Hi, I'd like us to build our own analytical balance for small pharmacies, teaching labs and food labs. It's a bench instrument with a glass draught shield. They weigh samples up to 200 g, vessel included, in 0.1 mg steps, and want a settled reading within 10 s. Vessels have bases up to 70 mm across and stand up to 160 mm tall. People reach in from either side or from above, so each opening should be at least 110 mm long. A door should move with under 3 N and stay where it's left. Some samples are steel, and the instrument mustn't pull on them.

Closed, it gets 250 mm of bench width, 330 mm of depth and 350 mm of height; with doors open, 500 mm of depth. Keep it under 4.5 kg, since it gets carried about. Benches are up to 0.5° off level. Users wear gloves, spill things and wipe with alcohol, so the pan and chamber floor must lift out without tools. Somebody will lean on the pan: it should survive 50 N down and 30 N sideways and still weigh properly. Users recalibrate it where it stands. It has to take our 12 V adapter (5.5 x 2.1 mm plug), a 9-pin RS-232 cable with screw locks 25 mm apart, and a cable lock for a 3 x 7 mm slot.

We'd sell 3,000 a year at about €1,400, so I need a factory cost near €400. We're an ordinary instrument firm: machining, sheet metal, electronics and assembly in house, and the usual suppliers for castings, mouldings, extrusions, forgings, pressings, springs, wire erosion, glass, magnets, plating and painting.

# The design

## One part in two million

Users will recalibrate with a 200 g weight, so I set the capacity at 220 g to leave some margin. At 0.1 mg that is 2.2 million steps. Full load is 0.22 × 9.81 = 2.16 N and one step is about 1 µN, which is why the pan needs still air.

| Choice | Taken | Rejected, and why |
|---|---|---|
| Weighing | coil force balances the load | strain-gauge beam: good ones resolve about 1 in 100,000, or 2 mg here |
| Coil | on a 44:7 lever | directly under the pan: about 40 times the heat |
| Cell | bars joined by spring strips | one eroded block: at three hours each, 9,000 machine hours a year |
| Cell position | under the chamber | behind it: 82 nose + 172 to the chamber's rear + 128 cell = 382 mm, over the 330 allowed |
| Doors | slide rearward | hinged: a 197 mm door swings far outside the 250 mm width |
| Calibration | user's own weight | built-in weight with a drive: cost |

The cost target decides the cell and the calibration. A one-piece block would have no joints to creep, and I give that up.

## A lever to keep the coil cool

The lever's arms are 44 and 7 mm, so the coil supplies 2.16 × 7/44 = 0.34 N. Its 480 turns have a mean diameter of 25.3 mm, which is 38 m of wire. In an estimated 0.28 T gap that gives 10.7 N/A, so full load takes 32 mA. In 54 Ω that is 0.06 W; without the lever it would be 2.2 W beside the magnet.

An LED shines through a slit in a vane on the lever's tail onto a split photodiode, and the servo holds the lever at null. Stops 0.7 mm away, about 78 mm from the pivot, limit the hanger to about 0.06 mm each way.

Two links, 87 mm between hinges and 40 mm apart in height, keep the hanger upright. A full load 40 mm in front of the pan's axis is 53 mm from the coupling strip that holds it up, so it puts 2.16 × 53/40 = 2.9 N along each link. The guide strips are 0.15 mm thick to resist knocks. The pivot and coupling strips are 0.1 mm, which bends more easily, and the lever hangs from its strips so that they stay in tension. Two corner screws trim the links parallel; a driver reaches them from behind once the rear cover and two plugs are off.

The magnet sits in a soft-steel pot, and a 1 mm steel cover over the whole cell screens steel samples.

## A hand on the pan

The pan rests on a support whose stem slides in the hanger against a preloaded spring. The spring should start to give at about 5 N, an estimate to be tested. After 2.5 mm a ring under the support lands on the floor plate, and the deck takes the rest.

A collar on the deck surrounds the support's socket with 0.6 mm of clearance and catches sideways knocks above an estimated 50 N; below that the guide strips carry them alone. It stands 5 mm above the floor plate, and a skirt hangs round it, so drops and draughts meet a labyrinth that touches nothing.

## Glass that slides and doesn't wedge

The chamber is 183 mm wide, 169 deep and 203 high. An open side door overhangs its track: its centre of gravity is 32 mm past the end, and its front corner presses up 66 mm ahead of the end. Together the contacts carry about twice the door's 2.9 N weight. Dry plastic could wedge there, so the tracks are lined with PTFE tape. At a friction of 0.15 the door then needs about 0.45 N shut and 0.9 N open.

## Gloves, spills and sloping benches

The key panel slopes at 21°. It is a separate moulding, so its openings draw square to its face. The smallest key is 17 × 13 mm and the tare key is 25.5 mm round. One embossed PET film covers and seals panel, keys and window.

Two threaded front feet and one rear foot give a stance that can't wobble on an uneven bench. The spirit level sits in an ear behind the left foot, visible from above.

## What each piece is made of

| Pieces | Material and process | What it asks of the shape |
|---|---|---|
| Base | A380 aluminium, die-cast, cell seats milled, powder-coated | 3 mm walls, draft, cored bosses |
| Housing, nose, rear wall, rails, handles, stops, keys, key ring | ABS, moulded | even walls, draft, side cores in the rails |
| Levelling feet | TPU moulded over M5 bolts | plastic all round the head |
| Pan | 316 stainless, drawn, polished | generous corner radius |
| Floor plate | 304 stainless, laser-cut, polished | flat |
| Pan support | A380, die-cast | thin disc, drafted socket |
| Stem | 303 stainless, turned | one axis |
| Cell frame, hanger | 6061-T6, extruded, sawn, milled | constant section |
| Lever | 6061-T6, milled | flat strip seats |
| Links, vane | 6061-T6 and 5052-H32, laser-cut | flat |
| Strips, clamp plates | 301 and 316 stainless, stamped | round necks |
| Yoke, pole piece | free-cutting steel, turned | round |
| Coil former, counterweight | 6061-T6 and brass, turned | round |
| Cell cover, rear cover | galvanised DX51D, bent; DC01, painted | one bend radius |
| Window, overlay | acrylic, laser-cut; PET film, formed and trimmed | low bumps with sloped walls |
| Overload and earthing springs | 304 stainless, coiled | closed ends |
| Boards | FR4 | ports at the main board's rear edge |

Mass settles the base. It holds about 0.8 kg of aluminium; in zinc it would be about 2 kg and take the balance to 5 kg. A plastic base would creep under the cell's screws.

Bought: cut and drilled float glass, samarium-cobalt magnet, LCD, switches, sensors, spirit level, disc springs, tape, inserts and fasteners.

## Building it

1. Bond pin, magnet and pole piece into the yoke and screw it to the cell frame. Fit the sensors and stand the coil in the magnet's gap.
2. In a jig, join lever, hanger and links with the strips, and screw the coil to the lever. Fit corner screws, spring, stem and clip.
3. Fit feet and nose to the base, then cell, cover, main board and level.
4. Screw the rear wall to the housing and the housing to the base, centring the collar on the stem.
5. Fit front pane, rails, earthing spring, floor plate, support and pan. Slide in the doors and screw on handles and stops.
6. Trim the corners, fit plugs and rear cover, calibrate.

## Check

| Target | Verdict |
|---|---|
| 200 g | met by calculation: 220 g at about 35 mA, including 3 mA for the empty pan; in 54 Ω that takes 1.9 V of the adapter's 12 V |
| 0.1 mg steps | to be tested |
| 10 s | to be tested; estimate 5 s |
| 70 mm base, 160 mm tall | met: 79 mm flat; 185 mm from pan to rail |
| 110 mm openings | met: 138 mm sides, 130 mm top |
| Doors under 3 N, staying put | to be tested; estimate 0.45 to 1.4 N |
| 250 × 330 × 350 mm | met: 227 × 293 × 302, or about 310 high with the feet out 10 mm |
| 500 mm deep, open | met: 421 mm |
| 4.5 kg | met: 3.8 kg |
| 0.5° bench | met: needs 2.0 mm at a front foot, 229 mm from the rear one; they go 2.8 in and 10 out |
| No pull on steel | to be tested |
| Gloves, spills | to be tested |
| Wiping with alcohol | not shown: it can craze the acrylic spirit level, which must become a glass one; painted and ABS faces to be tested |
| Recalibration in place | to be tested; it has a key, and a 200 g weight is within the 220 g capacity |
| Pan and floor out without tools | met: pan, support and floor only rest in place; the floor tilts out through a side door |
| 50 N down, 30 N sideways | to be tested |
| Adapter, serial, lock | adapter and serial not met: openings provided for all three, but the power jack and serial connector aren't drawn yet; both must be added at the main board's rear edge before release, and their fit behind the openings tried with our adapter and a screwed-up serial cable. Lock to be tested once its slot is backed with steel |
| €400 | not costed; strip-built cell and external calibration weight serve it, but parts and labour must be added up at 3,000 a year before release |

Weak spots:
- Repeatability, corner load and creep of the clamped strips need a prototype, and the reference's noise may reach one digit at full load. That noise has to be worked out, and a quieter reference chosen if it does.
- With all doors open the balance can rock sideways, onto one of the two bosses beside the rear foot. This is still open: they stand 3 mm off the bench and need pads that catch it sooner, yet clear a 0.5° slope.
- The front pane is bonded, so replacing it means cutting silicone.
- The rear wall's front pair of deck screws needs an offset driver.
- The lock slot's upper edge is ABS and would tear before the casting. A steel plate behind the slot, fixed to the casting, must be added.

design.py (build123d, millimetres) builds the pieces and their assembly, and ends with product, the parts list, where each made piece names the folder of its shop programs. Part 1 of 2:

FILE: design.py
"""Analytical balance, 220 g x 0.1 mg: a force-compensating cell under a glass draft shield."""
from math import cos, radians, tan

from build123d import *


# Body: y = 0 is the face of the front pane
BODY_HALF, BODY_FRONT, BODY_REAR, BODY_R = 105, -5.5, 211, 3.5
BASE_Z, SEAM_Z, WAIST_Z, TOP_Z = 17, 48.5, 68, 82
CAST_WALL, WALL, BASE_DRAFT, SEAM_GAP = 3, 2.5, 4, 0.6
DECK_Z, SILL_END = 78.2, 196
ARCH_Y, ARCH_R = 88, 850
POST_Z, POST_D, LIP_H = 41.4, 6.5, 2.2
CASE_POSTS = [(-78, 20), (78, 20), (-42, 70), (42, 70), (-42, 158), (42, 158)]
REAR_FEET = [(0, 192), (-78, 192), (78, 192)]  # the outer two only catch a tilt
FEET, FOOT_AF, FOOT_H, STUD_Z, FOOT_BOSS = [(-89, -19), (89, -19)], 28, 6, 4.8, 21
BOSS_D, PILOT, PILOT_DEPTH = 6, 2.2, 9.5  # for 2.9 tapping screws
LEVEL_AT, LEVEL_Z, LEVEL_D, LEVEL_H = (-113, 45), 42, 12, 7  # in an ear on the base's left side, open to above

# Nose: a moulding of its own, so that the keys' openings draw square to the panel
NOSE_Z, NOSE_TOP, NOSE_HALF, NOSE_TAPER, NOSE_R = 9, 67, 104.3, 0.085, 9
PANEL_SLOPE, SEAM_SLOPE, BEVEL_W, BEVEL_H = 21, 16.5, 7, 3.5
NOSE_FRONT, SEAM_FRONT, CHIN_FRONT, TONGUE_HALF, TONGUE_END = -82, -79.5, -74.5, 90, 43.2
PANEL = Pos(0, -45, 54.5) * Rot(PANEL_SLOPE, 0, 0)
NOSE_SEAM = Plane(Pos(0, BODY_FRONT, SEAM_Z) * Rot(SEAM_SLOPE, 0, 0))
NOSE_BOSSES, NOSE_SEAT, NOSE_RIBS = [(-86, -33), (86, -33)], -24, [(x, 37.7) for x in range(-40, 41, 20)]
LCD_AT, WINDOW, WINDOW_T, LCD_SIZE = (-11.5, 9), (110, 25.5), 1.5, (115, 33)
KEY_ROW, KEY_PLAY, KEY_RISE, KEY_TRAVEL, RING_D, RING_GATE = -21, 0.25, 0.6, 0.25, 36.5, 31
OVERLAY_T, OVERLAY_R, OVERLAY_FRONT, OVERLAY_REAR = 0.254, 4, (90, -32), (95, 33)  # 10 mil film; its right corners
KEY_LIFT = 0.2  # a key is clear of the panel and of the overlay, so that neither holds its switch down
KEY_FLANGE, EMBOSS = -WALL - KEY_LIFT, KEY_RISE + KEY_LIFT
ROUND_KEY, SMALL_KEY, WIDE_KEY, TARE_KEY = (17, 17, 8.5), (17, 13, 2), (28, 13, 2), (25.5, 25.5, 12.75)
KEYS = [("Power key-1", ROUND_KEY, (-80, -4)), ("Small key-1", SMALL_KEY, (-59.5, KEY_ROW)), ("Small key-2", SMALL_KEY, (-36.5, KEY_ROW)),
        ("Wide key-1", WIDE_KEY, (-3, KEY_ROW)), ("Print key-1", SMALL_KEY, (32, KEY_ROW)), ("Tare key-1", TARE_KEY, (74.5, -1.5))]

# Boards
PCB, SWITCH_H = 1.6, 5
DISPLAY_SIZE, DISPLAY_R, DISPLAY_W, DISPLAY_PLUG = (182, 57), 3, -11, (55, 14)
DISPLAY_HOLES = [(-77, KEY_ROW), (-22.5, KEY_ROW), (52, KEY_ROW), (-80, 23), (76, 23)]
LCD_PINS, LCD_PITCH, LCD_HOLE = 12, 2.54, 0.9
MAIN_AT, MAIN_SIZE, MAIN_R = (74, 132), (50, 150), 2
CELL_PLUG, PANEL_PLUG, PLUG_PITCH, PLUG_H = (-20.5, -40), (-14, 31), 2, 6  # JST PH headers
MAIN_HOLES = [(-20.5, -70), (20.5, -70), (-20.5, 52), (20.5, 52)]
SERIAL_X, JACK_X, PORT_Z, LOCK_X = 66, 91, 49.4, -70
SERIAL_HOLES = [(SERIAL_X - MAIN_AT[0] + x, 65.9) for x in (-12.5, 12.5)]  # DE-9 plug

# Draft shield: with every pane 0.2 off its size and the rails home on the front one, the doors keep 0.4 across and 0.3 overhead
GLASS, TOP_GLASS, PLAY = 3, 4, 0.3
PANE_HALF, PANE_TOP, LID_HALF, LID_Z, DOOR_X, DOOR_END, DOOR_TOP = 95, 286.9, 94.6, 282.3, 91.5, 200, 279.2
RAIL_IN, RAIL_OUT, RAIL_FRONT, RAIL_REAR, RAIL_Z, RAIL_TOP, BLOCK_END, WEB_Z = 87, 98.5, -4, 208, 274.5, 288.5, 13.5, 280.2
TAPE_L, TAPE_T = 200, 0.25  # lines the tracks: an open door would wedge from a friction of 0.33
BACK_FRONT, BACK_REAR, BACK_HALF, BACK_DRAFT = 172, 205, 91, 0.5
RIB_IN, RIB_Z, FLANGE_Y, LUG_Y, LUG_Z, LUG_SCREWS = 88.7, 276, 186, 192, 250, [(81, 256), (81, 268)]
BACK_SCREWS = [(-72, 181), (72, 181), (-40, 197), (40, 197)]
BACK_COVER_SCREWS, BACK_COVER_Y, BACK_COVER_T = [(x, z) for z in (97, 252) for x in (-56, 56)], 203, 0.8
SIDE_HANDLE, SIDE_HANDLE_AT, TOP_HANDLE, TOP_HANDLE_Y = (56, 11, 8), (24.5, 117.5), (53, 9, 16), 37
STOP_T, STOP_BLOCK, STOP_DROP = 3, (16, 18, 4), 26
HANDLE_SCREWS, SLEEVE_D, INSERT_D, INSERT_L = [(-22, 0), (22, 0)], 6, 4, 4
PLATE, PLATE_T = (173, 162.4), 0.8
FINGER_HOLE, FINGER_Y, POCKET_DEPTH = (26, 15), 24.5, 8  # under the pan, to lift the floor plate by

# Pan
PAN_Y, PAN_D, PAN_TOP, PAN_H, PAN_T, PAN_FLARE = 88, 84, 89.5, 5.5, 0.6, 10
SUPPORT_Z, CONE_Z, OVERLOAD = 87, 80, 2.5
COLLAR_D, COLLAR_BORE, COLLAR_Z = 15, 10, 84  # centred on the stem at assembly; it catches a knock on the pan after 0.6, at 50 N
EARTH_AT, EARTH_Z = CASE_POSTS[2], POST_Z + 4.1  # the earthing spring stands on a housing screw, down its well

# The cell is built up from strips where a one-piece block would be spark-eroded
# Weighing cell: y from the pan's axis. A lever of 44 to 7
CELL = Pos(0, PAN_Y, 0)
STRIP, NOTCH_R, GUIDE_STRIP, GUIDE_NOTCH = 0.1, 2, 0.15, 1.5  # the guides bear 85 N across the pan
FLEX_GAP, FLEX_HOLE, FLEX_W, FLEX_X, SMALL_HOLE, CLAMP_T = 1.5, 5, 7, 14.5, 2.7, 1
# A jig pins hanger, links and lever while the strips are screwed on; its fences along their sides keep strips and clamp plates square
JIG_HOLE, HANGER_JIG, JIG_DEPTH, LINK_JIG, LEVER_JIG = 3, [(-12, -3), (12, -3)], 6, 16.5, 75
GUIDE_LOW, GUIDE_HIGH, GUIDE_FRONT, GUIDE_REAR, LINK_T, LINK_W, LINK_RAIL = 27, 67, 10.5, 97.5, 3, 36, 5.5
COUPLING_Y, PIVOT_Y, PIVOT_Z, COUPLING_Z = 13, 20, 52.5, 43.5
WEIGHT_Y, COIL_Y, BEAM_Y, BEAM_Z, STOP_Y, TAIL_Y, STOP_GAP = 37, 64, 86, 47, 94.5, 98, 0.7
LEVER_Z, LEVER_H, TAIL_H, TAIL_W, BAR = PIVOT_Z + FLEX_GAP, 7, 5, 10, 8
CROSSBAR_Z, POST_BACK, GATE_W, GATE_Z = PIVOT_Z - FLEX_GAP - LEVER_H, 37, 15, 46  # the crossbar hangs under two posts; the beam passes between them
LIFT_Y, LIFT_GAP, TOE_T = 24.5, 0.1, 3.5  # a screw in the hanger's toe meets the frame before a shock can kink the coupling
FRAME_W, FRAME_Z, FLOOR_Z, LEDGE_Y, FRAME_END = 56, 32, 37, 82, 109
FRAME_SCREWS = [(x, y) for x in (-23, 23) for y in (50, 76)]
WING_T, WING_SLOT, WING_ROOT, CORNER_SCREWS, CORNER_THREAD = 4, 3, 2.5, [(-24, 104), (24, 104)], 8
DISC_D, DISC_STACK = 8, 3.2
YOKE_D, YOKE_BORE, YOKE_H, YOKE_FLOOR, YOKE_SCREWS = 34, 28, 12, 3.5, [(0, -12), (0, 12)]
MAGNET_D, MAGNET_H, POLE_D, POLE_H = 20, 5, 21, 3.5
PIN_D, PIN_L, PIN_HOLE = 4, 16, 4.05  # one pin centres pole piece, magnet and yoke on the frame
FORMER_BORE, COIL_IN, COIL_OUT, COIL_Z, COIL_H, FORMER_FLANGE, FORMER_LID, FORMER_HUB, COIL_HOLE = 22, 23.6, 27, 44, 6, 0.8, 1.5, 8, 3.4
HANGER_FRONT, CLIP_Z, SPRING_Z, SPRING_L, STEM_BORE, STEM_D, SEAT_HOLE = -7, 46, 51, 12, 8, 5, 5.3
VANE_T, WEIGHT_D, WEIGHT_H = 0.5, 12, 6
SENSOR_L, SENSOR_X, LED_LEADS, DIODE_LEADS = 20, 8.5, (-1.27, 1.27), (-1.27, 0, 1.27)
LED_HOLE, LED_RIM, DIODE_HOLE, DIODE_RIM, RIM_HOLE, TAB_HOLE, TAB_R = 5.1, 7.6, 4.9, 4.5, 6, 2, 3.3  # T-1 3/4 lamp and JEDEC TO-18 can
HOOD_Y, HOOD, HOOD_TOP, HOOD_SEAT, HOOD_T, HOOD_SCREW, HOOD_FOOT, STEM_HOLE = 138, (68, 128), 74.5, 24.5, 1, 40.5, 16, 9
HOOD_LAP, KERB_Z, PLUG_D = 0.8, 29, 6
OVERLOAD_SPRING, EARTH_SPRING = (7, 0.6), (5.6, 0.4)  # outside, wire
VANE = Pos(TAIL_W / 2, BEAM_Y, LEVER_Z + TAIL_H / 2) * Rot(0, 90, 0)
MAIN_POSTS = [(MAIN_AT[0] + x, MAIN_AT[1] + y) for x, y in MAIN_HOLES]
CELL_POSTS = [(x, PAN_Y + y) for x, y in FRAME_SCREWS]
SERVICE_HOLES = [(x, PAN_Y + y) for x, y in CORNER_SCREWS]
HOOD_POSTS = [(-HOOD_SCREW, HOOD_Y), (HOOD_SCREW, HOOD_Y)]
TAP_DRILL, THREAD_DEPTH, SMALL_THREAD = {2.5: 2.05, 3: 2.5, 5: 4.2}, 8, 5.5
SUB = Mode.SUBTRACT


def level(z):
    return Plane.XY.offset(z)


def slope(degrees):
    return tan(radians(degrees))


def rod(d, z0, z1):
    return Solid.make_cylinder(d / 2, abs(z1 - z0), level(min(z0, z1)))


def tube(outer, wall, long):
    return rod(outer, 0, long) - rod(outer - 2 * wall, 0, long)


def cone(d, z0, z1, draft):
    """A boss or a cored hole: d across at z0, and wider by its draft at z1."""
    return Solid.make_cone(d / 2, d / 2 + abs(z1 - z0) * slope(draft), abs(z1 - z0), Plane((0, 0, z0), z_dir=(0, 0, z1 - z0)))


def block(x0, x1, y0, y1, z0, z1):
    return Solid.make_box(x1 - x0, y1 - y0, z1 - z0, Plane((x0, y0, z0)))


def tapped(d, depth):
    """A blind thread down from z = 0; the tap drill goes 1.5 deeper."""
    return rod(d, 0, -depth).fuse(rod(TAP_DRILL[d], 0, -depth - 1.5))


def pilot(mouth):
    """The cored hole of a tapping screw, upward from its mouth."""
    return cone(PILOT, mouth + PILOT_DEPTH, mouth, 0.7)


def both(shape):
    return [shape, shape.mirror(Plane.YZ)]


def turned(*points):
    """A round piece from its half section, (radius, z)."""
    with BuildPart() as part:
        with BuildSketch(Plane.XZ):
            Polygon(*points)
        revolve(axis=Axis.Z)
    return part.part


def prism(plane, points, amount, taper=0):
    with BuildPart() as part:
        with BuildSketch(plane):
            Polygon(*points)
        extrude(amount=amount, taper=taper)
    return part.part


def corners(u0, u1, v0, v1):
    return (u0, v0), (u1, v0), (u1, v1), (u0, v1)


# ---- Housing ----

def body_plan(z, inset=0.0, side=0.0):
    with BuildSketch(level(z)) as plan:
        with Locations((0, (BODY_FRONT + BODY_REAR) / 2)):
            RectangleRounded(2 * (BODY_HALF - inset - side), BODY_REAR - BODY_FRONT - 2 * inset, max(BODY_R - inset, 1))
    return plan.sketch


def nose_plan(plane, front, rear, inset=0.0):
    """The nose's outline on a plane, between two values of y; it narrows toward the front."""
    at = lambda side, y: (side * (NOSE_HALF + (y - BODY_FRONT) * NOSE_TAPER - inset), (y - plane.origin.Y) / plane.y_dir.Y)
    with BuildSketch(plane) as plan:
        Polygon(at(1, front), at(1, rear), at(-1, rear), at(-1, front))
        fillet(plan.vertices().group_by(Axis.Y)[0], max(NOSE_R - inset, 4))
    return plan.sketch


def funnel(*rows):
    """A solid through rectangles (x0, x1, y0, y1, z)."""
    return Solid.make_loft([Wire.make_polygon([(*p, z) for p in corners(x0, x1, y0, y1)]) for x0, x1, y0, y1, z in rows], ruled=True)


def ports():
    """Openings in the rear seam: DE-9 plug with screw locks 25 apart, 5.5 x 2.1 jack, 3 x 7 security slot."""
    seam = SEAM_Z + SEAM_GAP / 2
    row = lambda x, half, z, lean: (x - half + lean, x + half - lean, BODY_REAR - 5, BODY_REAR + 0.6 - lean, z)
    return [funnel(row(x, half, z - high, high / 14), row(x, half, seam, 0), row(x, half, z + high, high / 14))
            for x, z, half, high in ((SERIAL_X, PORT_Z, 17, 8.5), (JACK_X, PORT_Z, 5.6, 7), (LOCK_X, PORT_Z, 3.5, 1.5))]


def nose_notch():
    """Holds the nose's tongue down."""
    half = TONGUE_HALF + PLAY
    return funnel((-half - 1, half + 1, BODY_FRONT - 1, 0, SEAM_Z), (-half, half, BODY_FRONT + 0.3, 0, NOSE_TOP))


def base_room():
    with BuildPart() as room:
        loft([body_plan(BASE_Z + CAST_WALL, CAST_WALL + 2), body_plan(SEAM_Z, CAST_WALL)])
        add(both(prism(Plane.XZ.offset(-BODY_REAR), [(96, BASE_Z + CAST_WALL), (101, BASE_Z + CAST_WALL), (101, BASE_Z + 13)], 220)), mode=SUB)
        loft([nose_plan(level(NOSE_Z + CAST_WALL), CHIN_FRONT + 2.3, BODY_FRONT - 1.2, CAST_WALL + 1.5),
              nose_plan(NOSE_SEAM, SEAM_FRONT + CAST_WALL, BODY_FRONT, CAST_WALL)])
    return room.part


def base_casting():
    floor = BASE_Z + CAST_WALL
    with BuildPart() as base:
        loft([body_plan(BASE_Z, (SEAM_Z - BASE_Z) * slope(BASE_DRAFT)), body_plan(SEAM_Z)])
        loft([nose_plan(level(NOSE_Z), CHIN_FRONT, BODY_FRONT + 2.5, 1.5), nose_plan(NOSE_SEAM, SEAM_FRONT, BODY_FRONT + 3.5)])
        split(bisect_by=level(SEAM_Z), keep=Keep.BOTTOM)
        fillet(base.edges().group_by(Axis.Z)[0], 1.5)
        with BuildSketch(level(SEAM_Z)):  # ear for the level
            with Locations((LEVEL_AT[0] + 9, LEVEL_AT[1])):
                SlotCenterToCenter(18, LEVEL_D + 6)
        extrude(amount=LEVEL_Z - CAST_WALL - SEAM_Z, taper=3)
        add([base_room(), Pos(LEVEL_AT) * cone(LEVEL_D + 0.4, LEVEL_Z, SEAM_Z, 4)], mode=SUB)
        # lip, which the housing laps
        add(Solid.make_loft([body_plan(SEAM_Z, 1.7).wire(), body_plan(SEAM_Z + LIP_H, 1.75).wire()])
            - Solid.make_loft([body_plan(SEAM_Z, CAST_WALL).wire(), body_plan(SEAM_Z + LIP_H, CAST_WALL - 0.1).wire()]))
        # finger arches
        add(both(Pos(BODY_HALF - 5.7, ARCH_Y, BASE_Z) * Rot(0, 25, 0) * Pos(ARCH_R, 0, 0) * rod(2 * ARCH_R, -10, 15)), mode=SUB)
        # kerb, which the cell cover laps, with a notch for the wires
        with BuildSketch(level(floor)):
            with Locations((0, HOOD_Y)):
                RectangleRounded(HOOD[0] - 2.8, HOOD[1] - 2.8, 3)
                RectangleRounded(HOOD[0] - 7.6, HOOD[1] - 7.6, 1, mode=SUB)
        extrude(amount=KERB_Z - floor, taper=3)
        add(Pos(HOOD[0] / 2, MAIN_AT[1] + CELL_PLUG[1]) * prism(level(HOOD_SEAT), corners(-5, 1, -9, 9), KERB_Z - HOOD_SEAT, -5), mode=SUB)
        with Locations(*CASE_POSTS, *MAIN_POSTS):
            add(cone(POST_D, POST_Z, floor, 2))
        with Locations(*CELL_POSTS):
            add(cone(POST_D, FRAME_Z + 0.5, floor, 3))
        with Locations(*HOOD_POSTS):
            add(cone(POST_D, HOOD_SEAT, floor, 5))
        with Locations(*FEET):
            add(cone(10, FOOT_BOSS, NOSE_Z + CAST_WALL, 3.5))
            add(cone(2.6, FOOT_BOSS, NOSE_Z, 3), mode=SUB)
        with Locations(*REAR_FEET):
            add(cone(14, 3, BASE_Z, 5))
            add(cone(8.5, 3 + CAST_WALL, floor, 5), mode=SUB)
        for at in NOSE_BOSSES:
            add((PANEL * Pos(at) * cone(10, NOSE_SEAT, NOSE_SEAT - 20, 25)).split(level(NOSE_Z + 1)))
            add(PANEL * Pos(at) * cone(6.5, NOSE_SEAT - WALL, NOSE_SEAT - 20, 25), mode=SUB)
        add(ports(), mode=SUB)
    return base.part


def make_base():
    with BuildPart() as base:
        add(base_casting())
        with Locations(*CELL_POSTS):
            add(rod(8, FRAME_Z, FRAME_Z + 1), mode=SUB)
        with Locations(*[(*p, POST_Z) for p in CASE_POSTS + MAIN_POSTS], *[(*p, FRAME_Z) for p in CELL_POSTS]):
            add(tapped(3, THREAD_DEPTH), mode=SUB)
        with Locations(*HOOD_POSTS):
            add(rod(3, BASE_Z, HOOD_SEAT), mode=SUB)
        with Locations(*FEET):
            add(rod(5, NOSE_Z, FOOT_BOSS), mode=SUB)
        with Locations(*[PANEL * Pos(at) for at in NOSE_BOSSES]):
            add(rod(3.4, NOSE_SEAT, NOSE_SEAT - WALL), mode=SUB)
    return base.part


def housing_room():
    with BuildPart() as room:
        loft([body_plan(SEAM_Z, CAST_WALL - 0.2), body_plan(WAIST_Z, CAST_WALL + 0.2), body_plan(DECK_Z - WALL, CAST_WALL + 0.4, 1.3)], ruled=True)
        with BuildSketch(level(DECK_Z - WALL)):  # cores out the sills
            with Locations((-98.6, 102), (98.6, 102)):
                Rectangle(2.6, 207)
        extrude(amount=1.5, taper=15)
        with BuildSketch(level(DECK_Z - WALL)):  # and the rear corners
            with Locations((-98.3, 204.2), (98.3, 204.2)):
                Rectangle(3.6, 6)
        extrude(amount=4, taper=3)
    return room.part


def make_housing():
    rib = DOOR_X - PLAY
    with BuildPart() as housing:
        loft([body_plan(SEAM_Z + SEAM_GAP), body_plan(WAIST_Z, 0.5), body_plan(TOP_Z, 1, 2.2)], ruled=True)
        fillet(housing.edges().group_by(Axis.Z)[-1], 1)
        # bevelled sills, ending in a groove before the rear frame
        add(both(prism(Plane.XZ, [(97.5, TOP_Z + 0.5), (105.5, TOP_Z - 6), (105.5, TOP_Z + 0.5)], -SILL_END)), mode=SUB)
        add(both(prism(Plane.XZ.offset(-SILL_END), [(94, TOP_Z + 0.5), (97.5, TOP_Z - 1.2), (102.3, TOP_Z - 5.5), (105.5, WAIST_Z - 4), (105.5, TOP_Z + 0.5)], -3, -1)), mode=SUB)
        add(housing_room(), mode=SUB)
        add(Solid.make_loft([body_plan(SEAM_Z, 1.25).wire(), body_plan(SEAM_Z + LIP_H + 0.4, 1.3).wire()]), mode=SUB)
        # recess for the floor plate, groove for the front pane, door tracks
        with BuildSketch(level(DECK_Z)):
            with Locations((0, PAN_Y)):
                Rectangle(PLATE[0] + 2 * PLAY, PLATE[1] + 2 * PLAY)
            Polygon(*corners(-PANE_HALF - PLAY, PANE_HALF + PLAY, -0.2, GLASS + 0.2))
            for side in (-1, 1):
                with Locations((side * (DOOR_X + GLASS / 2), BODY_REAR / 2 + 1)):
                    Rectangle(GLASS + 0.4, BODY_REAR)
        extrude(amount=5, taper=-1, mode=SUB)
        # seat of the rear wall, sloped as its draft
        rise = lambda y: DECK_Z + (BACK_REAR - y) * slope(BACK_DRAFT)
        add(prism(Plane.YZ.offset(-rib - 1), [(BACK_FRONT - 0.2, rise(BACK_FRONT)), (BACK_REAR, DECK_Z), (BODY_REAR, DECK_Z),
                                              (BODY_REAR, TOP_Z + 1), (BACK_FRONT - 0.3, TOP_Z + 1)], 2 * rib + 2), mode=SUB)
        add([nose_notch(), *ports()], mode=SUB)
        with Locations(*CASE_POSTS):  # screw wells under the floor plate
            add(cone(10.4, POST_Z, DECK_Z - WALL, 0.7))
            add(cone(7, POST_Z + 2, DECK_Z, 0.7), mode=SUB)
            add(rod(3.4, POST_Z, POST_Z + 2), mode=SUB)
        with Locations(*BACK_SCREWS):
            add(cone(BOSS_D, DECK_Z - 10, DECK_Z - WALL, 1))
            add(cone(PILOT, DECK_Z - 8.5, DECK_Z + 1, 0.7), mode=SUB)
        with Locations((0, PAN_Y)):  # labyrinth collar
            add(cone(COLLAR_D, COLLAR_Z, DECK_Z, 1))
            add(cone(COLLAR_BORE, COLLAR_Z, DECK_Z - WALL, 1), mode=SUB)
        for more, mode in ((2, Mode.ADD), (0, SUB)):  # room for a fingertip under the floor plate
            with BuildSketch(level(DECK_Z)):
                with Locations((0, PAN_Y - FINGER_Y - 2)):
                    RectangleRounded(FINGER_HOLE[0] + 6 + 2 * more, FINGER_HOLE[1] + 4 + 2 * more, 7 + more)
            extrude(amount=-POCKET_DEPTH - more, taper=3, mode=mode)
        with Locations(*SERVICE_HOLES):  # a driver reaches the corner screws from inside the rear wall
            add(rod(PLUG_D, DECK_Z - WALL, TOP_Z), mode=SUB)
    return housing.part

def nose_body(wall=0.0):
    """The nose, or with a wall the room inside it, in the product's frame."""
    panel = Plane(PANEL).offset(-wall)
    with BuildPart() as body:
        loft([nose_plan(NOSE_SEAM.offset(-1 if wall else SEAM_GAP), SEAM_FRONT + wall, 12, wall),
              nose_plan(panel.offset(wall / 2 - BEVEL_H), NOSE_FRONT + wall * 0.8, 6, wall),
              nose_plan(panel, NOSE_FRONT + 5 + wall * 0.5, 4, BEVEL_W + wall * 0.3)], ruled=True)
        if not wall:
            face = body.faces().sort_by(Axis(panel.origin, panel.z_dir))[-1]
            fillet(face.edges().sort_by(Axis.Y)[:-1], 5)
        split(bisect_by=level(NOSE_TOP - wall), keep=Keep.BOTTOM)
    return body.part


def key_plan(size, more=0.0):
    with BuildSketch() as plan:
        if size[2] * 2 == size[0]:
            Circle(size[2] + more)
        else:
            RectangleRounded(size[0] + 2 * more, size[1] + 2 * more, size[2] + more)
    return plan.sketch


def make_nose():
    """In the panel's frame: z = 0 is its face."""
    with BuildPart() as shell:
        add(nose_body())
        add(nose_body(WALL), mode=SUB)
        add([block(-110, 110, BODY_FRONT + 3, 20, 0, TOP_Z), *both(block(TONGUE_HALF, 110, BODY_FRONT - 0.1, 20, 0, TOP_Z))], mode=SUB)
    with BuildPart() as nose:
        add(PANEL.inverse() * shell.part)
        split(bisect_by=Plane.XZ.offset(-TONGUE_END))
        with BuildSketch(level(-WALL)):  # ribs that land on the base's lip under a leaning hand
            with Locations(*NOSE_RIBS):
                Rectangle(1.7, 6)
        extrude(amount=-20, taper=0.7)
        add(PANEL.inverse() * block(-50, 50, BODY_FRONT - 5, 20, 0, SEAM_Z + LIP_H + 0.4), mode=SUB)
        with Locations(*NOSE_BOSSES):
            add(cone(BOSS_D - 0.3, NOSE_SEAT, -2, 0.7))
            add(pilot(NOSE_SEAT), mode=SUB)
        with Locations(*DISPLAY_HOLES):
            add(cone(BOSS_D - 0.3, DISPLAY_W, -WALL, 0.7))
            add(pilot(DISPLAY_W), mode=SUB)
        with BuildSketch():
            with Locations(LCD_AT):
                RectangleRounded(*WINDOW, 1)
            for _, size, at in KEYS:
                with Locations(at):
                    add(key_plan(size, KEY_PLAY))
        extrude(amount=-WALL, mode=SUB)
        with BuildSketch():  # seats of the window and the ring
            with Locations(LCD_AT):
                RectangleRounded(WINDOW[0] + 3, WINDOW[1] + 3, 2)
        extrude(amount=-WINDOW_T, mode=SUB)
        with Locations(KEYS[-1][2]):
            add(rod(RING_D + 0.3, -1, 0), mode=SUB)
        with Locations((*KEYS[-1][2], -1.5)):  # takes the glue and the ring's gate
            add(tube(RING_GATE + 2.5, 2.5, 0.5), mode=SUB)
    return nose.part


def make_key(size):
    with BuildPart() as key:
        with BuildSketch(level(KEY_FLANGE)):
            add(key_plan(size))
        extrude(amount=KEY_RISE - KEY_FLANGE, taper=1)
        fillet(key.edges().group_by(Axis.Z)[-1], 0.5)
        with BuildSketch(level(KEY_FLANGE)):  # flange
            add(key_plan(size, 1.2))
        extrude(amount=-1.2)
        with BuildSketch(level(KEY_FLANGE - 1.2)):
            add(key_plan(size, -1.4))
        extrude(amount=KEY_RISE - KEY_FLANGE - 0.3, taper=1, mode=SUB)
        add(cone(2.6, DISPLAY_W + SWITCH_H, 0, 1))
    return key.part


def make_key_ring():
    with BuildPart() as ring:
        with BuildSketch(level(-1)):
            Circle(RING_D / 2)
            Circle(TARE_KEY[2] + KEY_PLAY, mode=SUB)
        extrude(amount=1)
    return ring.part


def key_bumps(skin):
    with BuildPart() as bumps:
        with BuildSketch():
            for _, size, at in KEYS:
                with Locations(at):
                    add(key_plan(size, EMBOSS + skin))
        extrude(amount=EMBOSS + skin, taper=45)
    return bumps.part


def make_overlay():
    """A clear film, embossed over the keys, that seals the panel; it is stuck on everywhere but round the keys."""
    side = [OVERLAY_FRONT, OVERLAY_REAR]
    with BuildPart() as film:
        with BuildSketch():
            Polygon(*side, *[(-x, y) for x, y in side[::-1]])
            fillet(vertices(), OVERLAY_R)
        extrude(amount=OVERLAY_T)
        add(key_bumps(OVERLAY_T))
        add(key_bumps(0), mode=SUB)
    return film.part


def plate(width, depth, thickness, radius, holes=(), d=3.2):
    with BuildPart() as part:
        with BuildSketch():
            RectangleRounded(width, depth, radius)
            for at in holes:
                with Locations(at):
                    Circle(d / 2, mode=SUB)
        extrude(amount=thickness)
    return part.part


def make_window():
    return plate(WINDOW[0] + 2.6, WINDOW[1] + 2.6, WINDOW_T, 1.8)


def lcd_pins():
    return [((k - (LCD_PINS - 1) / 2) * LCD_PITCH, row * LCD_SIZE[1] / 2) for row in (-1, 1) for k in range(LCD_PINS)]


def plug_pins(at, count, way=(-1, 0)):
    return [tuple(c + d * PLUG_PITCH * (k - (count - 1) / 2) for c, d in zip(at, way)) for k in range(count)]


def make_display_board():
    with BuildPart() as board:
        add(plate(*DISPLAY_SIZE, PCB, DISPLAY_R, DISPLAY_HOLES))
        with Locations(LCD_AT), Locations(*lcd_pins()):
            add(rod(LCD_HOLE, 0, PCB), mode=SUB)
    return board.part


def make_main_board():
    return plate(*MAIN_SIZE, PCB, MAIN_R, MAIN_HOLES + SERIAL_HOLES)


def make_floor_plate():
    """It fits either way round."""
    with BuildPart() as floor:
        add(plate(*PLATE, PLATE_T, 1, [(0, 0)], COLLAR_D + 3))
        with BuildSketch():
            with Locations((0, -FINGER_Y), (0, FINGER_Y)):
                SlotOverall(*FINGER_HOLE)
        extrude(amount=PLATE_T, mode=SUB)
    return floor.part


def make_foot():
    with BuildPart() as foot:
        with BuildSketch(level(FOOT_H)):
            RegularPolygon(FOOT_AF / 2, 6, major_radius=False, rotation=30)
            fillet(vertices(), 1.5)
        extrude(amount=0.5 - FOOT_H, taper=1)
        add(cone(13, 0, 0.5, 45))
        add(cone(22, 3, FOOT_H, 3) - cone(13.5, FOOT_H, 3, 3), mode=SUB)
        add(foot_stud_place() * make_stud(), mode=SUB)
    return foot.part


def foot_stud_place():
    return Pos(0, 0, STUD_Z) * Rot(180, 0, 0)


# ---- Draft shield ----

def back_frame(y):
    """Across the rear wall, looking from behind: its z points to the front."""
    return Plane.XZ.offset(-y)


def back_body(wall=0.0):
    half, top, shoulder, neck = BACK_HALF - wall, LID_Z - 0.5 - wall, RIB_Z - PLAY - wall, RAIL_IN - PLAY - wall
    side = [(half, DECK_Z + wall), (half, shoulder), (neck, shoulder), (neck, top)]
    return prism(back_frame(BACK_REAR), side + [(-x, z) for x, z in side[::-1]], BACK_REAR - BACK_FRONT - wall, BACK_DRAFT)


def back_notches():
    """For the rails' lugs, the screws in the deck and the service plugs."""
    with BuildPart() as notches:
        add(both(prism(back_frame(FLANGE_Y - PLAY), corners(RIB_IN - 0.6, 95, LUG_Z - PLAY, RIB_Z + 0.5), -25, -0.5)))
        for x, y, wide in [(*at, 3.4) for at in BACK_SCREWS] + [(*at, PLUG_D + 5) for at in SERVICE_HOLES]:
            with Locations((x, y, DECK_Z - 3)):
                add([rod(wide, 0, 7), prism(Plane.XY, [(-wide / 2, 0), (wide / 2, 0), (wide / 2 + 0.3, 30), (-wide / 2 - 0.3, 30)], 7)])
    return notches.part


def make_rear_wall():
    inside = BACK_FRONT + WALL
    with BuildPart() as back:
        add(back_body())
        fillet(back.edges().group_by(Axis.Y)[0].filter_by(Axis.Z), 1.5)
        add(back_body(WALL), mode=SUB)
        with BuildSketch(back_frame(inside)):  # ribs
            with Locations((-35, 180), (35, 180)):
                Rectangle(1.5, 170)
        extrude(amount=-7, taper=1)
        for places, end in (([(s * x, z) for x, z in LUG_SCREWS for s in (-1, 1)], LUG_Y), (BACK_COVER_SCREWS, BACK_COVER_Y)):
            with Locations(*[Pos(x, 0, z) * Rot(-90, 0, 0) for x, z in places]):
                add(cone(BOSS_D - 0.3, end, inside, 0.7))
                add(cone(PILOT, end - PILOT_DEPTH, end, 0.7), mode=SUB)
        add(back_notches(), mode=SUB)
    return back.part


def make_rear_cover():
    """"""
    half, low, high = BACK_HALF - WALL - 0.5, DECK_Z + WALL + 0.5, RIB_Z - WALL - 0.8
    with BuildPart() as cover:
        with BuildSketch():
            Polygon(*corners(-half, half, low, high))
            with Locations(*BACK_COVER_SCREWS):
                Circle(1.8, mode=SUB)
        extrude(amount=BACK_COVER_T)
    return cover.part


def rail_slots():
    """For the front pane and the top door."""
    ledge, top = LID_Z - TAPE_T - 0.03, PANE_TOP + 0.1
    outline = [(-0.2, RAIL_Z - 1), (GLASS + 0.2, RAIL_Z - 1), (GLASS + 0.2, ledge), (RAIL_REAR + 1, ledge), (RAIL_REAR + 1, top), (-0.2, top)]
    return prism(Plane.YZ.offset(RAIL_IN), outline, PANE_HALF + PLAY - RAIL_IN, 0.5)


def make_rail():
    """The right one."""
    inner, groove = Plane.YZ.offset(RAIL_IN), DOOR_X - PLAY
    with BuildPart() as rail:
        with BuildSketch(inner):
            Polygon(*corners(RAIL_FRONT, RAIL_REAR, RAIL_Z, RAIL_TOP))
            fillet(vertices(), 1.6)
        extrude(amount=RAIL_OUT - RAIL_IN, taper=0.5)
        fillet(rail.edges().group_by(Axis.X)[-1], 1.2)
        add(rail_slots(), mode=SUB)
        add([block(RAIL_IN, RIB_IN, BLOCK_END, RAIL_REAR, RAIL_Z, WEB_Z), block(RAIL_IN, DOOR_X, BLOCK_END, RAIL_REAR, RAIL_Z, RIB_Z)], mode=SUB)
        # flange and lug, screwed inside the rear wall
        add(prism(Plane.YZ.offset(RIB_IN), [(FLANGE_Y + 0.3, LUG_Z), (BACK_REAR - 0.3, LUG_Z), (BACK_REAR, RIB_Z), (FLANGE_Y, RIB_Z)], WALL + 1))
        add(prism(Plane.YZ.offset(RIB_IN), corners(LUG_Y - 0.06, LUG_Y + WALL + 0.06, LUG_Z, RIB_Z - 3.5), -12, 0.5))
        for x, z in LUG_SCREWS:
            add(Pos(x, 0, z) * Rot(-90, 0, 0) * rod(3.4, LUG_Y - 1, LUG_Y + 4), mode=SUB)
            add(prism(back_frame(LUG_Y - 1), [(x, z + 1.7), (x - 6, z + 1.8), (x - 6, z - 1.8), (x, z - 1.7)], -5), mode=SUB)
        # groove of the side door
        add(prism(level(WEB_Z), corners(groove, DOOR_X + GLASS + 0.2, 1, RAIL_REAR + 1), LUG_Z - WEB_Z - 1, -0.5), mode=SUB)
    return rail.part


def make_left_rail():
    return make_rail().mirror(Plane.YZ)


def make_handle(size):
    """z = 0 lies on the glass."""
    long, wide, high = size
    with BuildPart() as handle:
        with BuildSketch():
            RectangleRounded(long, wide, 2.5)
        extrude(amount=high, taper=4)
        fillet(handle.edges().group_by(Axis.Z)[-1], 1.2)
        with BuildSketch():
            RectangleRounded(2 * HANDLE_SCREWS[1][0] - 2 * INSERT_D, wide - 4, 1)
        extrude(amount=high - 2, taper=3, mode=SUB)
        with Locations(*HANDLE_SCREWS):  # for M3 inserts
            add([rod(INSERT_D, 0, INSERT_L), cone(INSERT_D - 0.5, high - 2, INSERT_L, 0.5)], mode=SUB)
    return handle.part


def make_side_handle():
    return make_handle(SIDE_HANDLE)


def make_top_handle():
    return make_handle(TOP_HANDLE)


def make_stop(size, glass, foot=None):
    """Inside the glass, behind a handle: it meets the rear wall when the door is open. Unscrewed, it lets the door slide out."""
    with BuildPart() as stop:
        with BuildSketch():
            RectangleRounded(*size[:2], 2.5)
        extrude(amount=STOP_T, taper=2)
        if foot:
            with BuildSketch():
                with Locations((-STOP_DROP, 0)):
                    RectangleRounded(*foot[:2], 1.5)
            extrude(amount=foot[2], taper=2)
        with Locations(*HANDLE_SCREWS):  # sleeves through the glass, and ISO 10642 countersinks
            add(cone(SLEEVE_D, 0.2 - glass, 0, 1))
            add([rod(3.2, -glass, STOP_T), cone(3, STOP_T - 1.86, STOP_T, 45), cone(6.72, STOP_T, STOP_T + 1, 3)], mode=SUB)
    return stop.part


def make_side_stop():
    return make_stop(SIDE_HANDLE, GLASS, STOP_BLOCK)


def make_top_stop():
    """"""
    return make_stop(TOP_HANDLE, TOP_GLASS)


def pane(x0, x1, y0, y1, z0, z1, holes=()):
    with BuildPart() as glass:
        add(block(x0, x1, y0, y1, z0, z1))
        chamfer(glass.edges(), 0.3)
        for place in holes:
            add([place * Pos(at) * rod(SLEEVE_D + 0.6, 1, -5) for at in HANDLE_SCREWS], mode=SUB)
    return glass.part


# ---- Pan ----

def pan_body(inset=0.0):
    rim = PAN_D / 2 - inset / cos(radians(PAN_FLARE))
    with BuildPart() as body:
        add(turned((0, -PAN_H), (rim, -PAN_H), (rim - (PAN_H - inset) * slope(PAN_FLARE), -inset), (0, -inset)))
        fillet(body.edges().group_by(Axis.Z)[-1], 3 * PAN_T - inset)
    return body.part


def make_pan():
    with BuildPart() as pan:
        add(pan_body())
        add(pan_body(PAN_T), mode=SUB)
    return pan.part


def make_pan_support():
    """Disc, a ring that lands on the floor plate under overload, labyrinth skirt and taper socket."""
    top, ring = PAN_TOP - PAN_T, DECK_Z + PLATE_T + OVERLOAD
    with BuildPart() as support:
        add(turned((0, top), (39.4, top), (39.8, top - 0.4), (39.8, SUPPORT_Z), (34.2, SUPPORT_Z), (34, ring), (32.7, ring), (32.4, SUPPORT_Z),
                   (12.2, SUPPORT_Z), (12, SUPPORT_Z - 5), (10.6, SUPPORT_Z - 5), (10.2, SUPPORT_Z),
                   (4.6, SUPPORT_Z), (4.2, CONE_Z), (2.5, CONE_Z), (1.9, SUPPORT_Z), (0, SUPPORT_Z)))
    return support.part


def stem_outline():
    """Shank with the groove for a DIN 6799 clip, collar, neck, cone. Tip and collar are coated with PTFE, so that they slide under a press on the pan's rim.
    Cone, spring seat and groove stay bare: they earth the pan through the cell."""
    shank, collar, seat, tip = STEM_D / 2 - 0.035, STEM_BORE / 2 - 0.045, SPRING_Z + SPRING_L, GUIDE_LOW + 2
    return [(0, tip), (shank - 0.3, tip), (shank, tip + 0.3), (shank, CLIP_Z - 0.65), (1.6, CLIP_Z - 0.65), (1.6, CLIP_Z), (shank, CLIP_Z), (shank, seat),
            (collar - 0.3, seat), (collar, seat + 0.3), (collar, seat + 3.5), (3, seat + 3.5), (3, CONE_Z - 1.5), (2.5, CONE_Z - 1), (2.5, CONE_Z),
            (1.96, CONE_Z + 6.3), (0, CONE_Z + 6.3)]


def make_stem():
    return turned(*stem_outline())


# ---- Weighing cell ----

def frame_section(stock=0.0):
    """The extrusion: pivot post with a jaw over the hanger's toe, magnet floor, sensor ledge, guide column. stock stands on the faces that are milled."""
    post, column, ledge = PIVOT_Y + STRIP, GUIDE_REAR + FLEX_GAP, LEVER_Z - STOP_GAP
    throat, jaw, top = post + BAR + FLEX_GAP, CROSSBAR_Z - FLEX_GAP, LEVER_Z + LEVER_H
    return [(throat, FRAME_Z - stock), (column, FRAME_Z - stock), (column, GUIDE_LOW - stock), (FRAME_END, GUIDE_LOW - stock),
            (FRAME_END, GUIDE_HIGH + stock), (column, GUIDE_HIGH + stock), (column, ledge + stock), (LEDGE_Y, ledge + stock), (LEDGE_Y, FLOOR_Z + stock),
            (POST_BACK, FLOOR_Z + stock), (POST_BACK, top), (post - stock, top), (post - stock, LEVER_Z), (throat, LEVER_Z),
            (throat, jaw), (post, jaw), (post, FLOOR_Z), (throat, FLOOR_Z)]


def guide_holes(y):
    """Where the guide flexures are screwed on, above and below."""
    return [Pos(x, y, z) * Rot(turn, 0, 0) for z, turn in ((GUIDE_HIGH, 0), (GUIDE_LOW, 180)) for x in (-FLEX_X, FLEX_X)]


def facing(x, y, z):
    """A seat that looks to the front."""
    return Pos(x, y, z) * Rot(90, 0, 0)


def make_frame():
    with BuildPart() as frame:
        add(prism(Plane.YZ.offset(-FRAME_W / 2), frame_section(), FRAME_W))
        with Locations(*guide_holes(GUIDE_REAR + FLEX_HOLE)):
            add(tapped(2.5, SMALL_THREAD), mode=SUB)
        add(block(-GATE_W / 2, GATE_W / 2, PIVOT_Y, POST_BACK, GATE_Z, GUIDE_HIGH), mode=SUB)
        with Locations(*[facing(x, PIVOT_Y + STRIP, PIVOT_Z + FLEX_HOLE) for x in (-FLEX_X, FLEX_X)]):
            add(tapped(2.5, SMALL_THREAD), mode=SUB)
        add(Pos(0, COIL_Y) * rod(PIN_HOLE, FRAME_Z, FLOOR_Z), mode=SUB)
        with Locations(*FRAME_SCREWS, *[(x, COIL_Y + y) for x, y in YOKE_SCREWS]):
            add(rod(3.4, FRAME_Z, FLOOR_Z), mode=SUB)
        with Locations((0, STOP_Y, LEVER_Z - STOP_GAP)):
            add(tapped(3, THREAD_DEPTH), mode=SUB)
        with BuildSketch(level(BEAM_Z - 5)):  # room for the vane
            with Locations((TAIL_W / 2, BEAM_Y - 4)):
                SlotOverall(18, 7, rotation=90)
        extrude(amount=LEVER_Z - BEAM_Z + 5, mode=SUB)
        with Locations(Pos(0, BEAM_Y, BEAM_Z) * Rot(0, 90, 0)):
            # each sensor's rim lies on a shoulder; the can's tab stands in a keyway, which keeps the split level
            add([rod(LED_HOLE, -FRAME_W / 2, TAIL_W / 2), rod(RIM_HOLE, -FRAME_W / 2, -SENSOR_X - LED_RIM), rod(DIODE_HOLE, TAIL_W / 2, FRAME_W / 2),
                 *[Pos(-up, 0) * rod(d, SENSOR_X + DIODE_RIM, FRAME_W / 2) for up, d in ((0, RIM_HOLE), (TAB_R, TAB_HOLE))]], mode=SUB)
        # the upper flexures sit on two wings, drawn as set: screws press them down through disc springs, 0.03 a turn, until off-centre loads read alike
        with BuildSketch(Plane.XZ.offset(-FRAME_END)):
            with Locations(*[(side * (WING_ROOT + FRAME_W / 2), GUIDE_HIGH - WING_T - WING_SLOT / 2) for side in (-1, 1)]):
                SlotOverall(FRAME_W, WING_SLOT)
        extrude(amount=FRAME_END - GUIDE_REAR, mode=SUB)
        with Locations(*[(*at, GUIDE_HIGH - WING_T - WING_SLOT) for at in CORNER_SCREWS]):
            add([rod(3.4, 0, WING_T + WING_SLOT), tapped(3, CORNER_THREAD)], mode=SUB)
    return frame.part


def hanger_section(stock=0.0):
    """The extrusion: a jaw for the stem's clip in front, a lug for the coupling and a toe behind."""
    back, lug, tongue, toe = GUIDE_FRONT - FLEX_GAP, COUPLING_Y + STRIP, FRAME_Z + 2.5, PIVOT_Y + BAR
    return [(HANGER_FRONT, GUIDE_LOW - stock), (back, GUIDE_LOW - stock), (back, FRAME_Z), (toe, FRAME_Z), (toe, FRAME_Z + TOE_T),
            (lug + 5, FRAME_Z + TOE_T), (lug + 5, COUPLING_Z - FLEX_GAP), (lug, COUPLING_Z - FLEX_GAP), (lug, tongue), (back, tongue), (back, GUIDE_HIGH + stock), (HANGER_FRONT, GUIDE_HIGH + stock),
            (HANGER_FRONT, CLIP_Z), (4.5, CLIP_Z), (4.5, tongue + 0.5), (HANGER_FRONT, tongue + 0.5)]

def make_hanger():
    with BuildPart() as hanger:
        add(prism(Plane.YZ.offset(-LINK_W / 2), hanger_section(), LINK_W))
        with Locations(*guide_holes(GUIDE_FRONT - FLEX_HOLE)):
            add(tapped(2.5, SMALL_THREAD), mode=SUB)
        add([rod(STEM_BORE, SPRING_Z, GUIDE_HIGH), rod(SEAT_HOLE, CLIP_Z, SPRING_Z), rod(STEM_D, GUIDE_LOW, CLIP_Z)], mode=SUB)
        with Locations(facing(0, COUPLING_Y, COUPLING_Z - FLEX_HOLE)):
            add([rod(2.5, 0, -6), rod(6.5, 3, 9)], mode=SUB)
        add(Pos(0, LIFT_Y) * rod(2.5, FRAME_Z, FRAME_Z + TOE_T), mode=SUB)
        with Locations(*HANGER_JIG):
            add(rod(JIG_HOLE, GUIDE_HIGH - JIG_DEPTH, GUIDE_HIGH), mode=SUB)
    return hanger.part


def link_holes():
    return [(x, y) for x in (-FLEX_X, FLEX_X) for y in (GUIDE_FRONT + FLEX_HOLE, GUIDE_REAR - FLEX_HOLE)]


def make_link():
    """Its slim rails give sideways, so that a knocked pan reaches the housing's collar before a flexure buckles."""
    long = GUIDE_REAR - GUIDE_FRONT - 2 * FLEX_GAP
    with BuildPart() as link:
        with BuildSketch():
            with Locations((0, (GUIDE_FRONT + GUIDE_REAR) / 2)):
                RectangleRounded(LINK_W, long, 1)
                RectangleRounded(LINK_W - 2 * LINK_RAIL, long - 18, 4, mode=SUB)
            with Locations((0, LINK_JIG)):
                Circle(JIG_HOLE / 2, mode=SUB)
            with Locations((0, STOP_Y + 3)):  # takes the jig's second pin, and lets a driver at the stop screw
                SlotOverall(11, 5, rotation=90, mode=SUB)
            with Locations(*link_holes()):
                Circle(1.25, mode=SUB)
        extrude(amount=LINK_T)
    return link.part


def make_flexure(thickness=GUIDE_STRIP, notch=GUIDE_NOTCH, span=0.0):
    """A spring strip that bends at its neck; the coupling has two necks, span apart."""
    with BuildPart() as strip:
        with BuildSketch():
            RectangleRounded(FLEX_W, span + 2 * FLEX_HOLE + FLEX_W, 1)
            with GridLocations(0, span + 2 * FLEX_HOLE, 1, 2):
                Circle(SMALL_HOLE / 2, mode=SUB)
            with GridLocations(FLEX_W, span, 2, 2 if span else 1):
                Circle(notch, mode=SUB)
        extrude(amount=thickness)
    return strip.part


def make_pivot():
    return make_flexure(STRIP, NOTCH_R)


def make_coupling():
    return make_flexure(STRIP, NOTCH_R, PIVOT_Z - COUPLING_Z)


def make_clamp_plate():
    """Holds a strip right up to the edge of its seat."""
    return plate(FLEX_W, FLEX_W, CLAMP_T, 0.5, [(0, 0)], SMALL_HOLE)


def make_lever():
    """It hangs by its crossbar, so that the pivot strips are in tension."""
    nose, face = COUPLING_Y + STRIP, PIVOT_Y + STRIP
    rear, top, tail = face + BAR, LEVER_Z + LEVER_H, LEVER_Z + TAIL_H
    with BuildPart() as lever:
        with BuildSketch(Plane.YZ):
            Polygon((nose, LEVER_Z), (face, LEVER_Z), (face, CROSSBAR_Z), (rear, CROSSBAR_Z), (rear, LEVER_Z), (TAIL_Y, LEVER_Z), (TAIL_Y, tail), (rear, tail), (rear, top), (nose, top))
        extrude(amount=TAIL_W / 2, both=True)
        add(block(-LINK_W / 2, LINK_W / 2, face, rear, CROSSBAR_Z, CROSSBAR_Z + LEVER_H))
        with BuildSketch(level(LEVER_Z)):
            with Locations((0, WEIGHT_Y + 1)):
                SlotOverall(7, 3, rotation=90)
            with Locations((0, COIL_Y)):  # wide: the coil stands centred on three shims while its screw is tightened
                Circle(COIL_HOLE / 2)
            with Locations((0, LEVER_JIG)):
                Circle(JIG_HOLE / 2)
            with Locations((0, STOP_Y)):
                Circle(2)
        extrude(amount=TAIL_H, mode=SUB)
        with Locations(*[facing(x, PIVOT_Y, PIVOT_Z - FLEX_HOLE) for x in (-FLEX_X, FLEX_X)]):
            add(rod(2.5, 0, -BAR - 1), mode=SUB)
        with Locations(facing(0, COUPLING_Y + STRIP, PIVOT_Z + FLEX_HOLE)):
            add(tapped(2.5, SMALL_THREAD), mode=SUB)
        add(VANE * rod(2.5, 0, -TAIL_W), mode=SUB)
    return lever.part


def make_vane():
    """Hangs from its screw; the slit lies in the beam."""
    drop = LEVER_Z + TAIL_H / 2 - BEAM_Z
    with BuildPart() as vane:
        with BuildSketch():
            with Locations((drop / 2, 0)):
                RectangleRounded(drop + 6, 6, 1)
            Circle(SMALL_HOLE / 2, mode=SUB)
            with Locations((drop, 0)):
                SlotOverall(3.5, 0.8, rotation=90, mode=SUB)
        extrude(amount=VANE_T)
    return vane.part


def make_weight():
    with BuildPart() as weight:
        add(rod(WEIGHT_D, 0, -WEIGHT_H))
        chamfer(weight.edges().group_by(Axis.Z)[-1], 0.3)
        add(rod(2.5, 0, -WEIGHT_H), mode=SUB)
    return weight.part


def make_yoke():
    with BuildPart() as yoke:
        add(turned((PIN_HOLE / 2, 0), (YOKE_D / 2, 0), (YOKE_D / 2, YOKE_H), (YOKE_BORE / 2, YOKE_H), (YOKE_BORE / 2, YOKE_FLOOR), (PIN_HOLE / 2, YOKE_FLOOR)))
        with Locations(*YOKE_SCREWS):
            add(rod(3, 0, YOKE_FLOOR), mode=SUB)
    return yoke.part


def make_pole():
    with BuildPart() as pole:
        add(rod(POLE_D, 0, POLE_H))
        chamfer(pole.edges().group_by(Axis.Z)[-1], 0.3)
        add(rod(PIN_HOLE, 0, POLE_H), mode=SUB)
    return pole.part


def make_former():
    low, top = COIL_Z - FORMER_FLANGE, COIL_Z + COIL_H
    return turned((FORMER_BORE / 2, low), (COIL_OUT / 2, low), (COIL_OUT / 2, COIL_Z), (COIL_IN / 2, COIL_Z), (COIL_IN / 2, top), (COIL_OUT / 2, top),
                  (COIL_OUT / 2, top + FORMER_LID), (FORMER_HUB / 2, top + FORMER_LID), (FORMER_HUB / 2, LEVER_Z), (1.25, LEVER_Z), (1.25, top + 0.5), (FORMER_BORE / 2, top + 0.5))


def make_cell_cover():
    """A folded box with two feet, of steel, to screen the pan from the magnet; all bends have an inside radius of one thickness."""
    t, (wide, long), low = HOOD_T, HOOD, HOOD_SEAT + 2 * HOOD_T
    with BuildPart() as cover:
        with BuildSketch(Plane.XZ):  # top, sides and feet
            with BuildLine():
                x = (wide - t) / 2
                FilletPolyline((-HOOD_SCREW - 5, HOOD_SEAT + t / 2), (-x, HOOD_SEAT + t / 2), (-x, HOOD_TOP - t / 2), (x, HOOD_TOP - t / 2),
                               (x, HOOD_SEAT + t / 2), (HOOD_SCREW + 5, HOOD_SEAT + t / 2), radius=1.5 * t)
                offset(amount=t / 2, side=Side.BOTH, kind=Kind.INTERSECTION)
            make_face()
        extrude(amount=long / 2 - 2 * t, both=True)
        add([block(-50, 50, y0, y1, 0, low) for y0, y1 in ((-long, -HOOD_FOOT / 2), (HOOD_FOOT / 2, long))] + both(block(HOOD_SCREW + 5, 50, -9, 9, 0, low)), mode=SUB)
        with BuildSketch(Plane.YZ):  # ends
            with Locations((0, HOOD_TOP - 50)):
                RectangleRounded(long, 100, 2 * t)
                RectangleRounded(long - 2 * t, 100 - 2 * t, t, mode=SUB)
            with Locations((0, low - 50)):
                Rectangle(2 * long, 100, mode=SUB)
        extrude(amount=wide / 2 - 2 * t, both=True)
        # the sides lap the ends, which closes the corners
        add(both(block(wide / 2 - t, wide / 2, -long / 2, long / 2, low, HOOD_TOP - 2 * t)))
        with Locations((0, -(long - t) / 2), (0, (long - t) / 2)):
            add(block(2 * t - HOOD_LAP - wide / 2, wide / 2 - 2 * t + HOOD_LAP, -t / 2, t / 2, low, HOOD_TOP - 2 * t))
        with Locations((0, -HOOD_Y)), Locations(*SERVICE_HOLES):
            add(rod(PLUG_D + 1, HOOD_TOP - t, HOOD_TOP), mode=SUB)
        with Locations((-HOOD_SCREW, 0), (HOOD_SCREW, 0)):
            add(rod(3.6, 0, low), mode=SUB)
        add(Pos(0, PAN_Y - HOOD_Y) * rod(STEM_HOLE, HOOD_TOP - t, HOOD_TOP), mode=SUB)
    return cover.part


def make_overload_spring():
    return tube(*OVERLOAD_SPRING, SPRING_L)


def make_earth_spring():
    return tube(*EARTH_SPRING, DECK_Z - EARTH_Z)


# ---- Bought ----

def make_screw(d, long):
    head, high = {2.5: (5, 2.1), 2.9: (5.5, 2.4), 3: (5.6, 2.4)}[d]
    with BuildPart() as screw:
        add(rod(head, 0, high))
        fillet(screw.edges().group_by(Axis.Z)[-1], high / 2)
        add([Rot(0, 0, turn) * block(-d / 2, d / 2, -0.3, 0.3, high / 2, high) for turn in (0, 90)], mode=SUB)
        add(rod(d, 0, -long))
    return screw.part


def make_countersunk(long):
    with BuildPart() as screw:
        add([cone(3, -1.86, 0, 45), rod(3, 0, -long)])
        with BuildSketch():
            RegularPolygon(1, 6, major_radius=False)
        extrude(amount=-1.1, mode=SUB)
    return screw.part


def make_pin():
    with BuildPart() as pin:
        add(rod(PIN_D, 0, PIN_L))
        chamfer(pin.edges().filter_by(GeomType.CIRCLE), 0.4)
    return pin.part


def make_stud():
    with BuildPart() as bolt:
        with BuildSketch():
            RegularPolygon(4, 6, major_radius=False)
        extrude(amount=3.5)
        add(rod(5, 0, -20))
    return bolt.part


def make_lcd():
    """Glass on two rows of pins; z = 0 is the board."""
    top = -DISPLAY_W - WALL - 0.3
    with BuildPart() as lcd:
        add(block(-LCD_SIZE[0] / 2, LCD_SIZE[0] / 2, -LCD_SIZE[1] / 2, LCD_SIZE[1] / 2, top - 2.8, top))
        with Locations(*lcd_pins()):
            add([block(-0.25, 0.25, -0.2, 0.2, -3, top - 1), block(-0.6, 0.6, -0.2, 0.2, 0, 1)])
    return lcd.part


def make_switch():
    return block(-3, 3, -3, 3, 0, 3.5) - rod(3.6, 3 - KEY_TRAVEL, 3.5)


def leads(places):
    return [block(x - 0.25, x + 0.25, -0.25, 0.25, 5, SENSOR_L) for x in places]


def make_led():
    """T-1 3/4; it looks along -z."""
    with BuildPart() as lamp:
        add(rod(5, 0, LED_RIM))
        fillet(lamp.edges().sort_by(Axis.Z)[0], 2.2)
        add([rod(5.8, LED_RIM, LED_RIM + 1), *leads(LED_LEADS)])
    return lamp.part


def make_photodiode():
    """TO-18 can with its index tab; it looks along -z."""
    return rod(4.7, 0, 5).fuse(rod(5.6, DIODE_RIM, 5.2), block(-3.8, 0, -0.5, 0.5, DIODE_RIM, DIODE_RIM + 0.3), *leads(DIODE_LEADS))


if __name__ == "__main__":
    S5, S8, M8, M12, M16, TAP = [make_screw(*size) for size in ((2.5, 5), (2.5, 8), (3, 8), (3, 12), (3, 16), (2.9, 9.5))]
    sunk, insert, terminal = make_countersunk(10), rod(INSERT_D, 0, -INSERT_L) - rod(3, 0, -INSERT_L), block(-2.5, 2.5, -1.2, 1.2, 0, 0.4)
    clamp, flexure, pivot, link, foot, stud = make_clamp_plate(), make_flexure(), make_pivot(), make_link(), make_foot(), make_stud()
    small_key, side_handle, side_stop, switch, plunger = make_key(SMALL_KEY), make_side_handle(), make_side_stop(), make_switch(), rod(3.5, 3, SWITCH_H)
    FLIP, keys = Rot(180, 0, 0), [PANEL * Pos(at) for _, _, at in KEYS]
    grip = Pos(0, *SIDE_HANDLE_AT) * Rot(0, 90, 0) * Rot(0, 0, 180) * Pos(0, 0, GLASS / 2)  # on a side door about x = 0
    doors = [Pos(-DOOR_X - GLASS / 2, 0, 0), Pos(DOOR_X + GLASS / 2, 0, 0)]
    grips = [doors[0] * grip * Pos(0, 0, -GLASS) * FLIP, doors[1] * grip]
    top_grip = Pos(0, TOP_HANDLE_Y, LID_Z + TOP_GLASS)
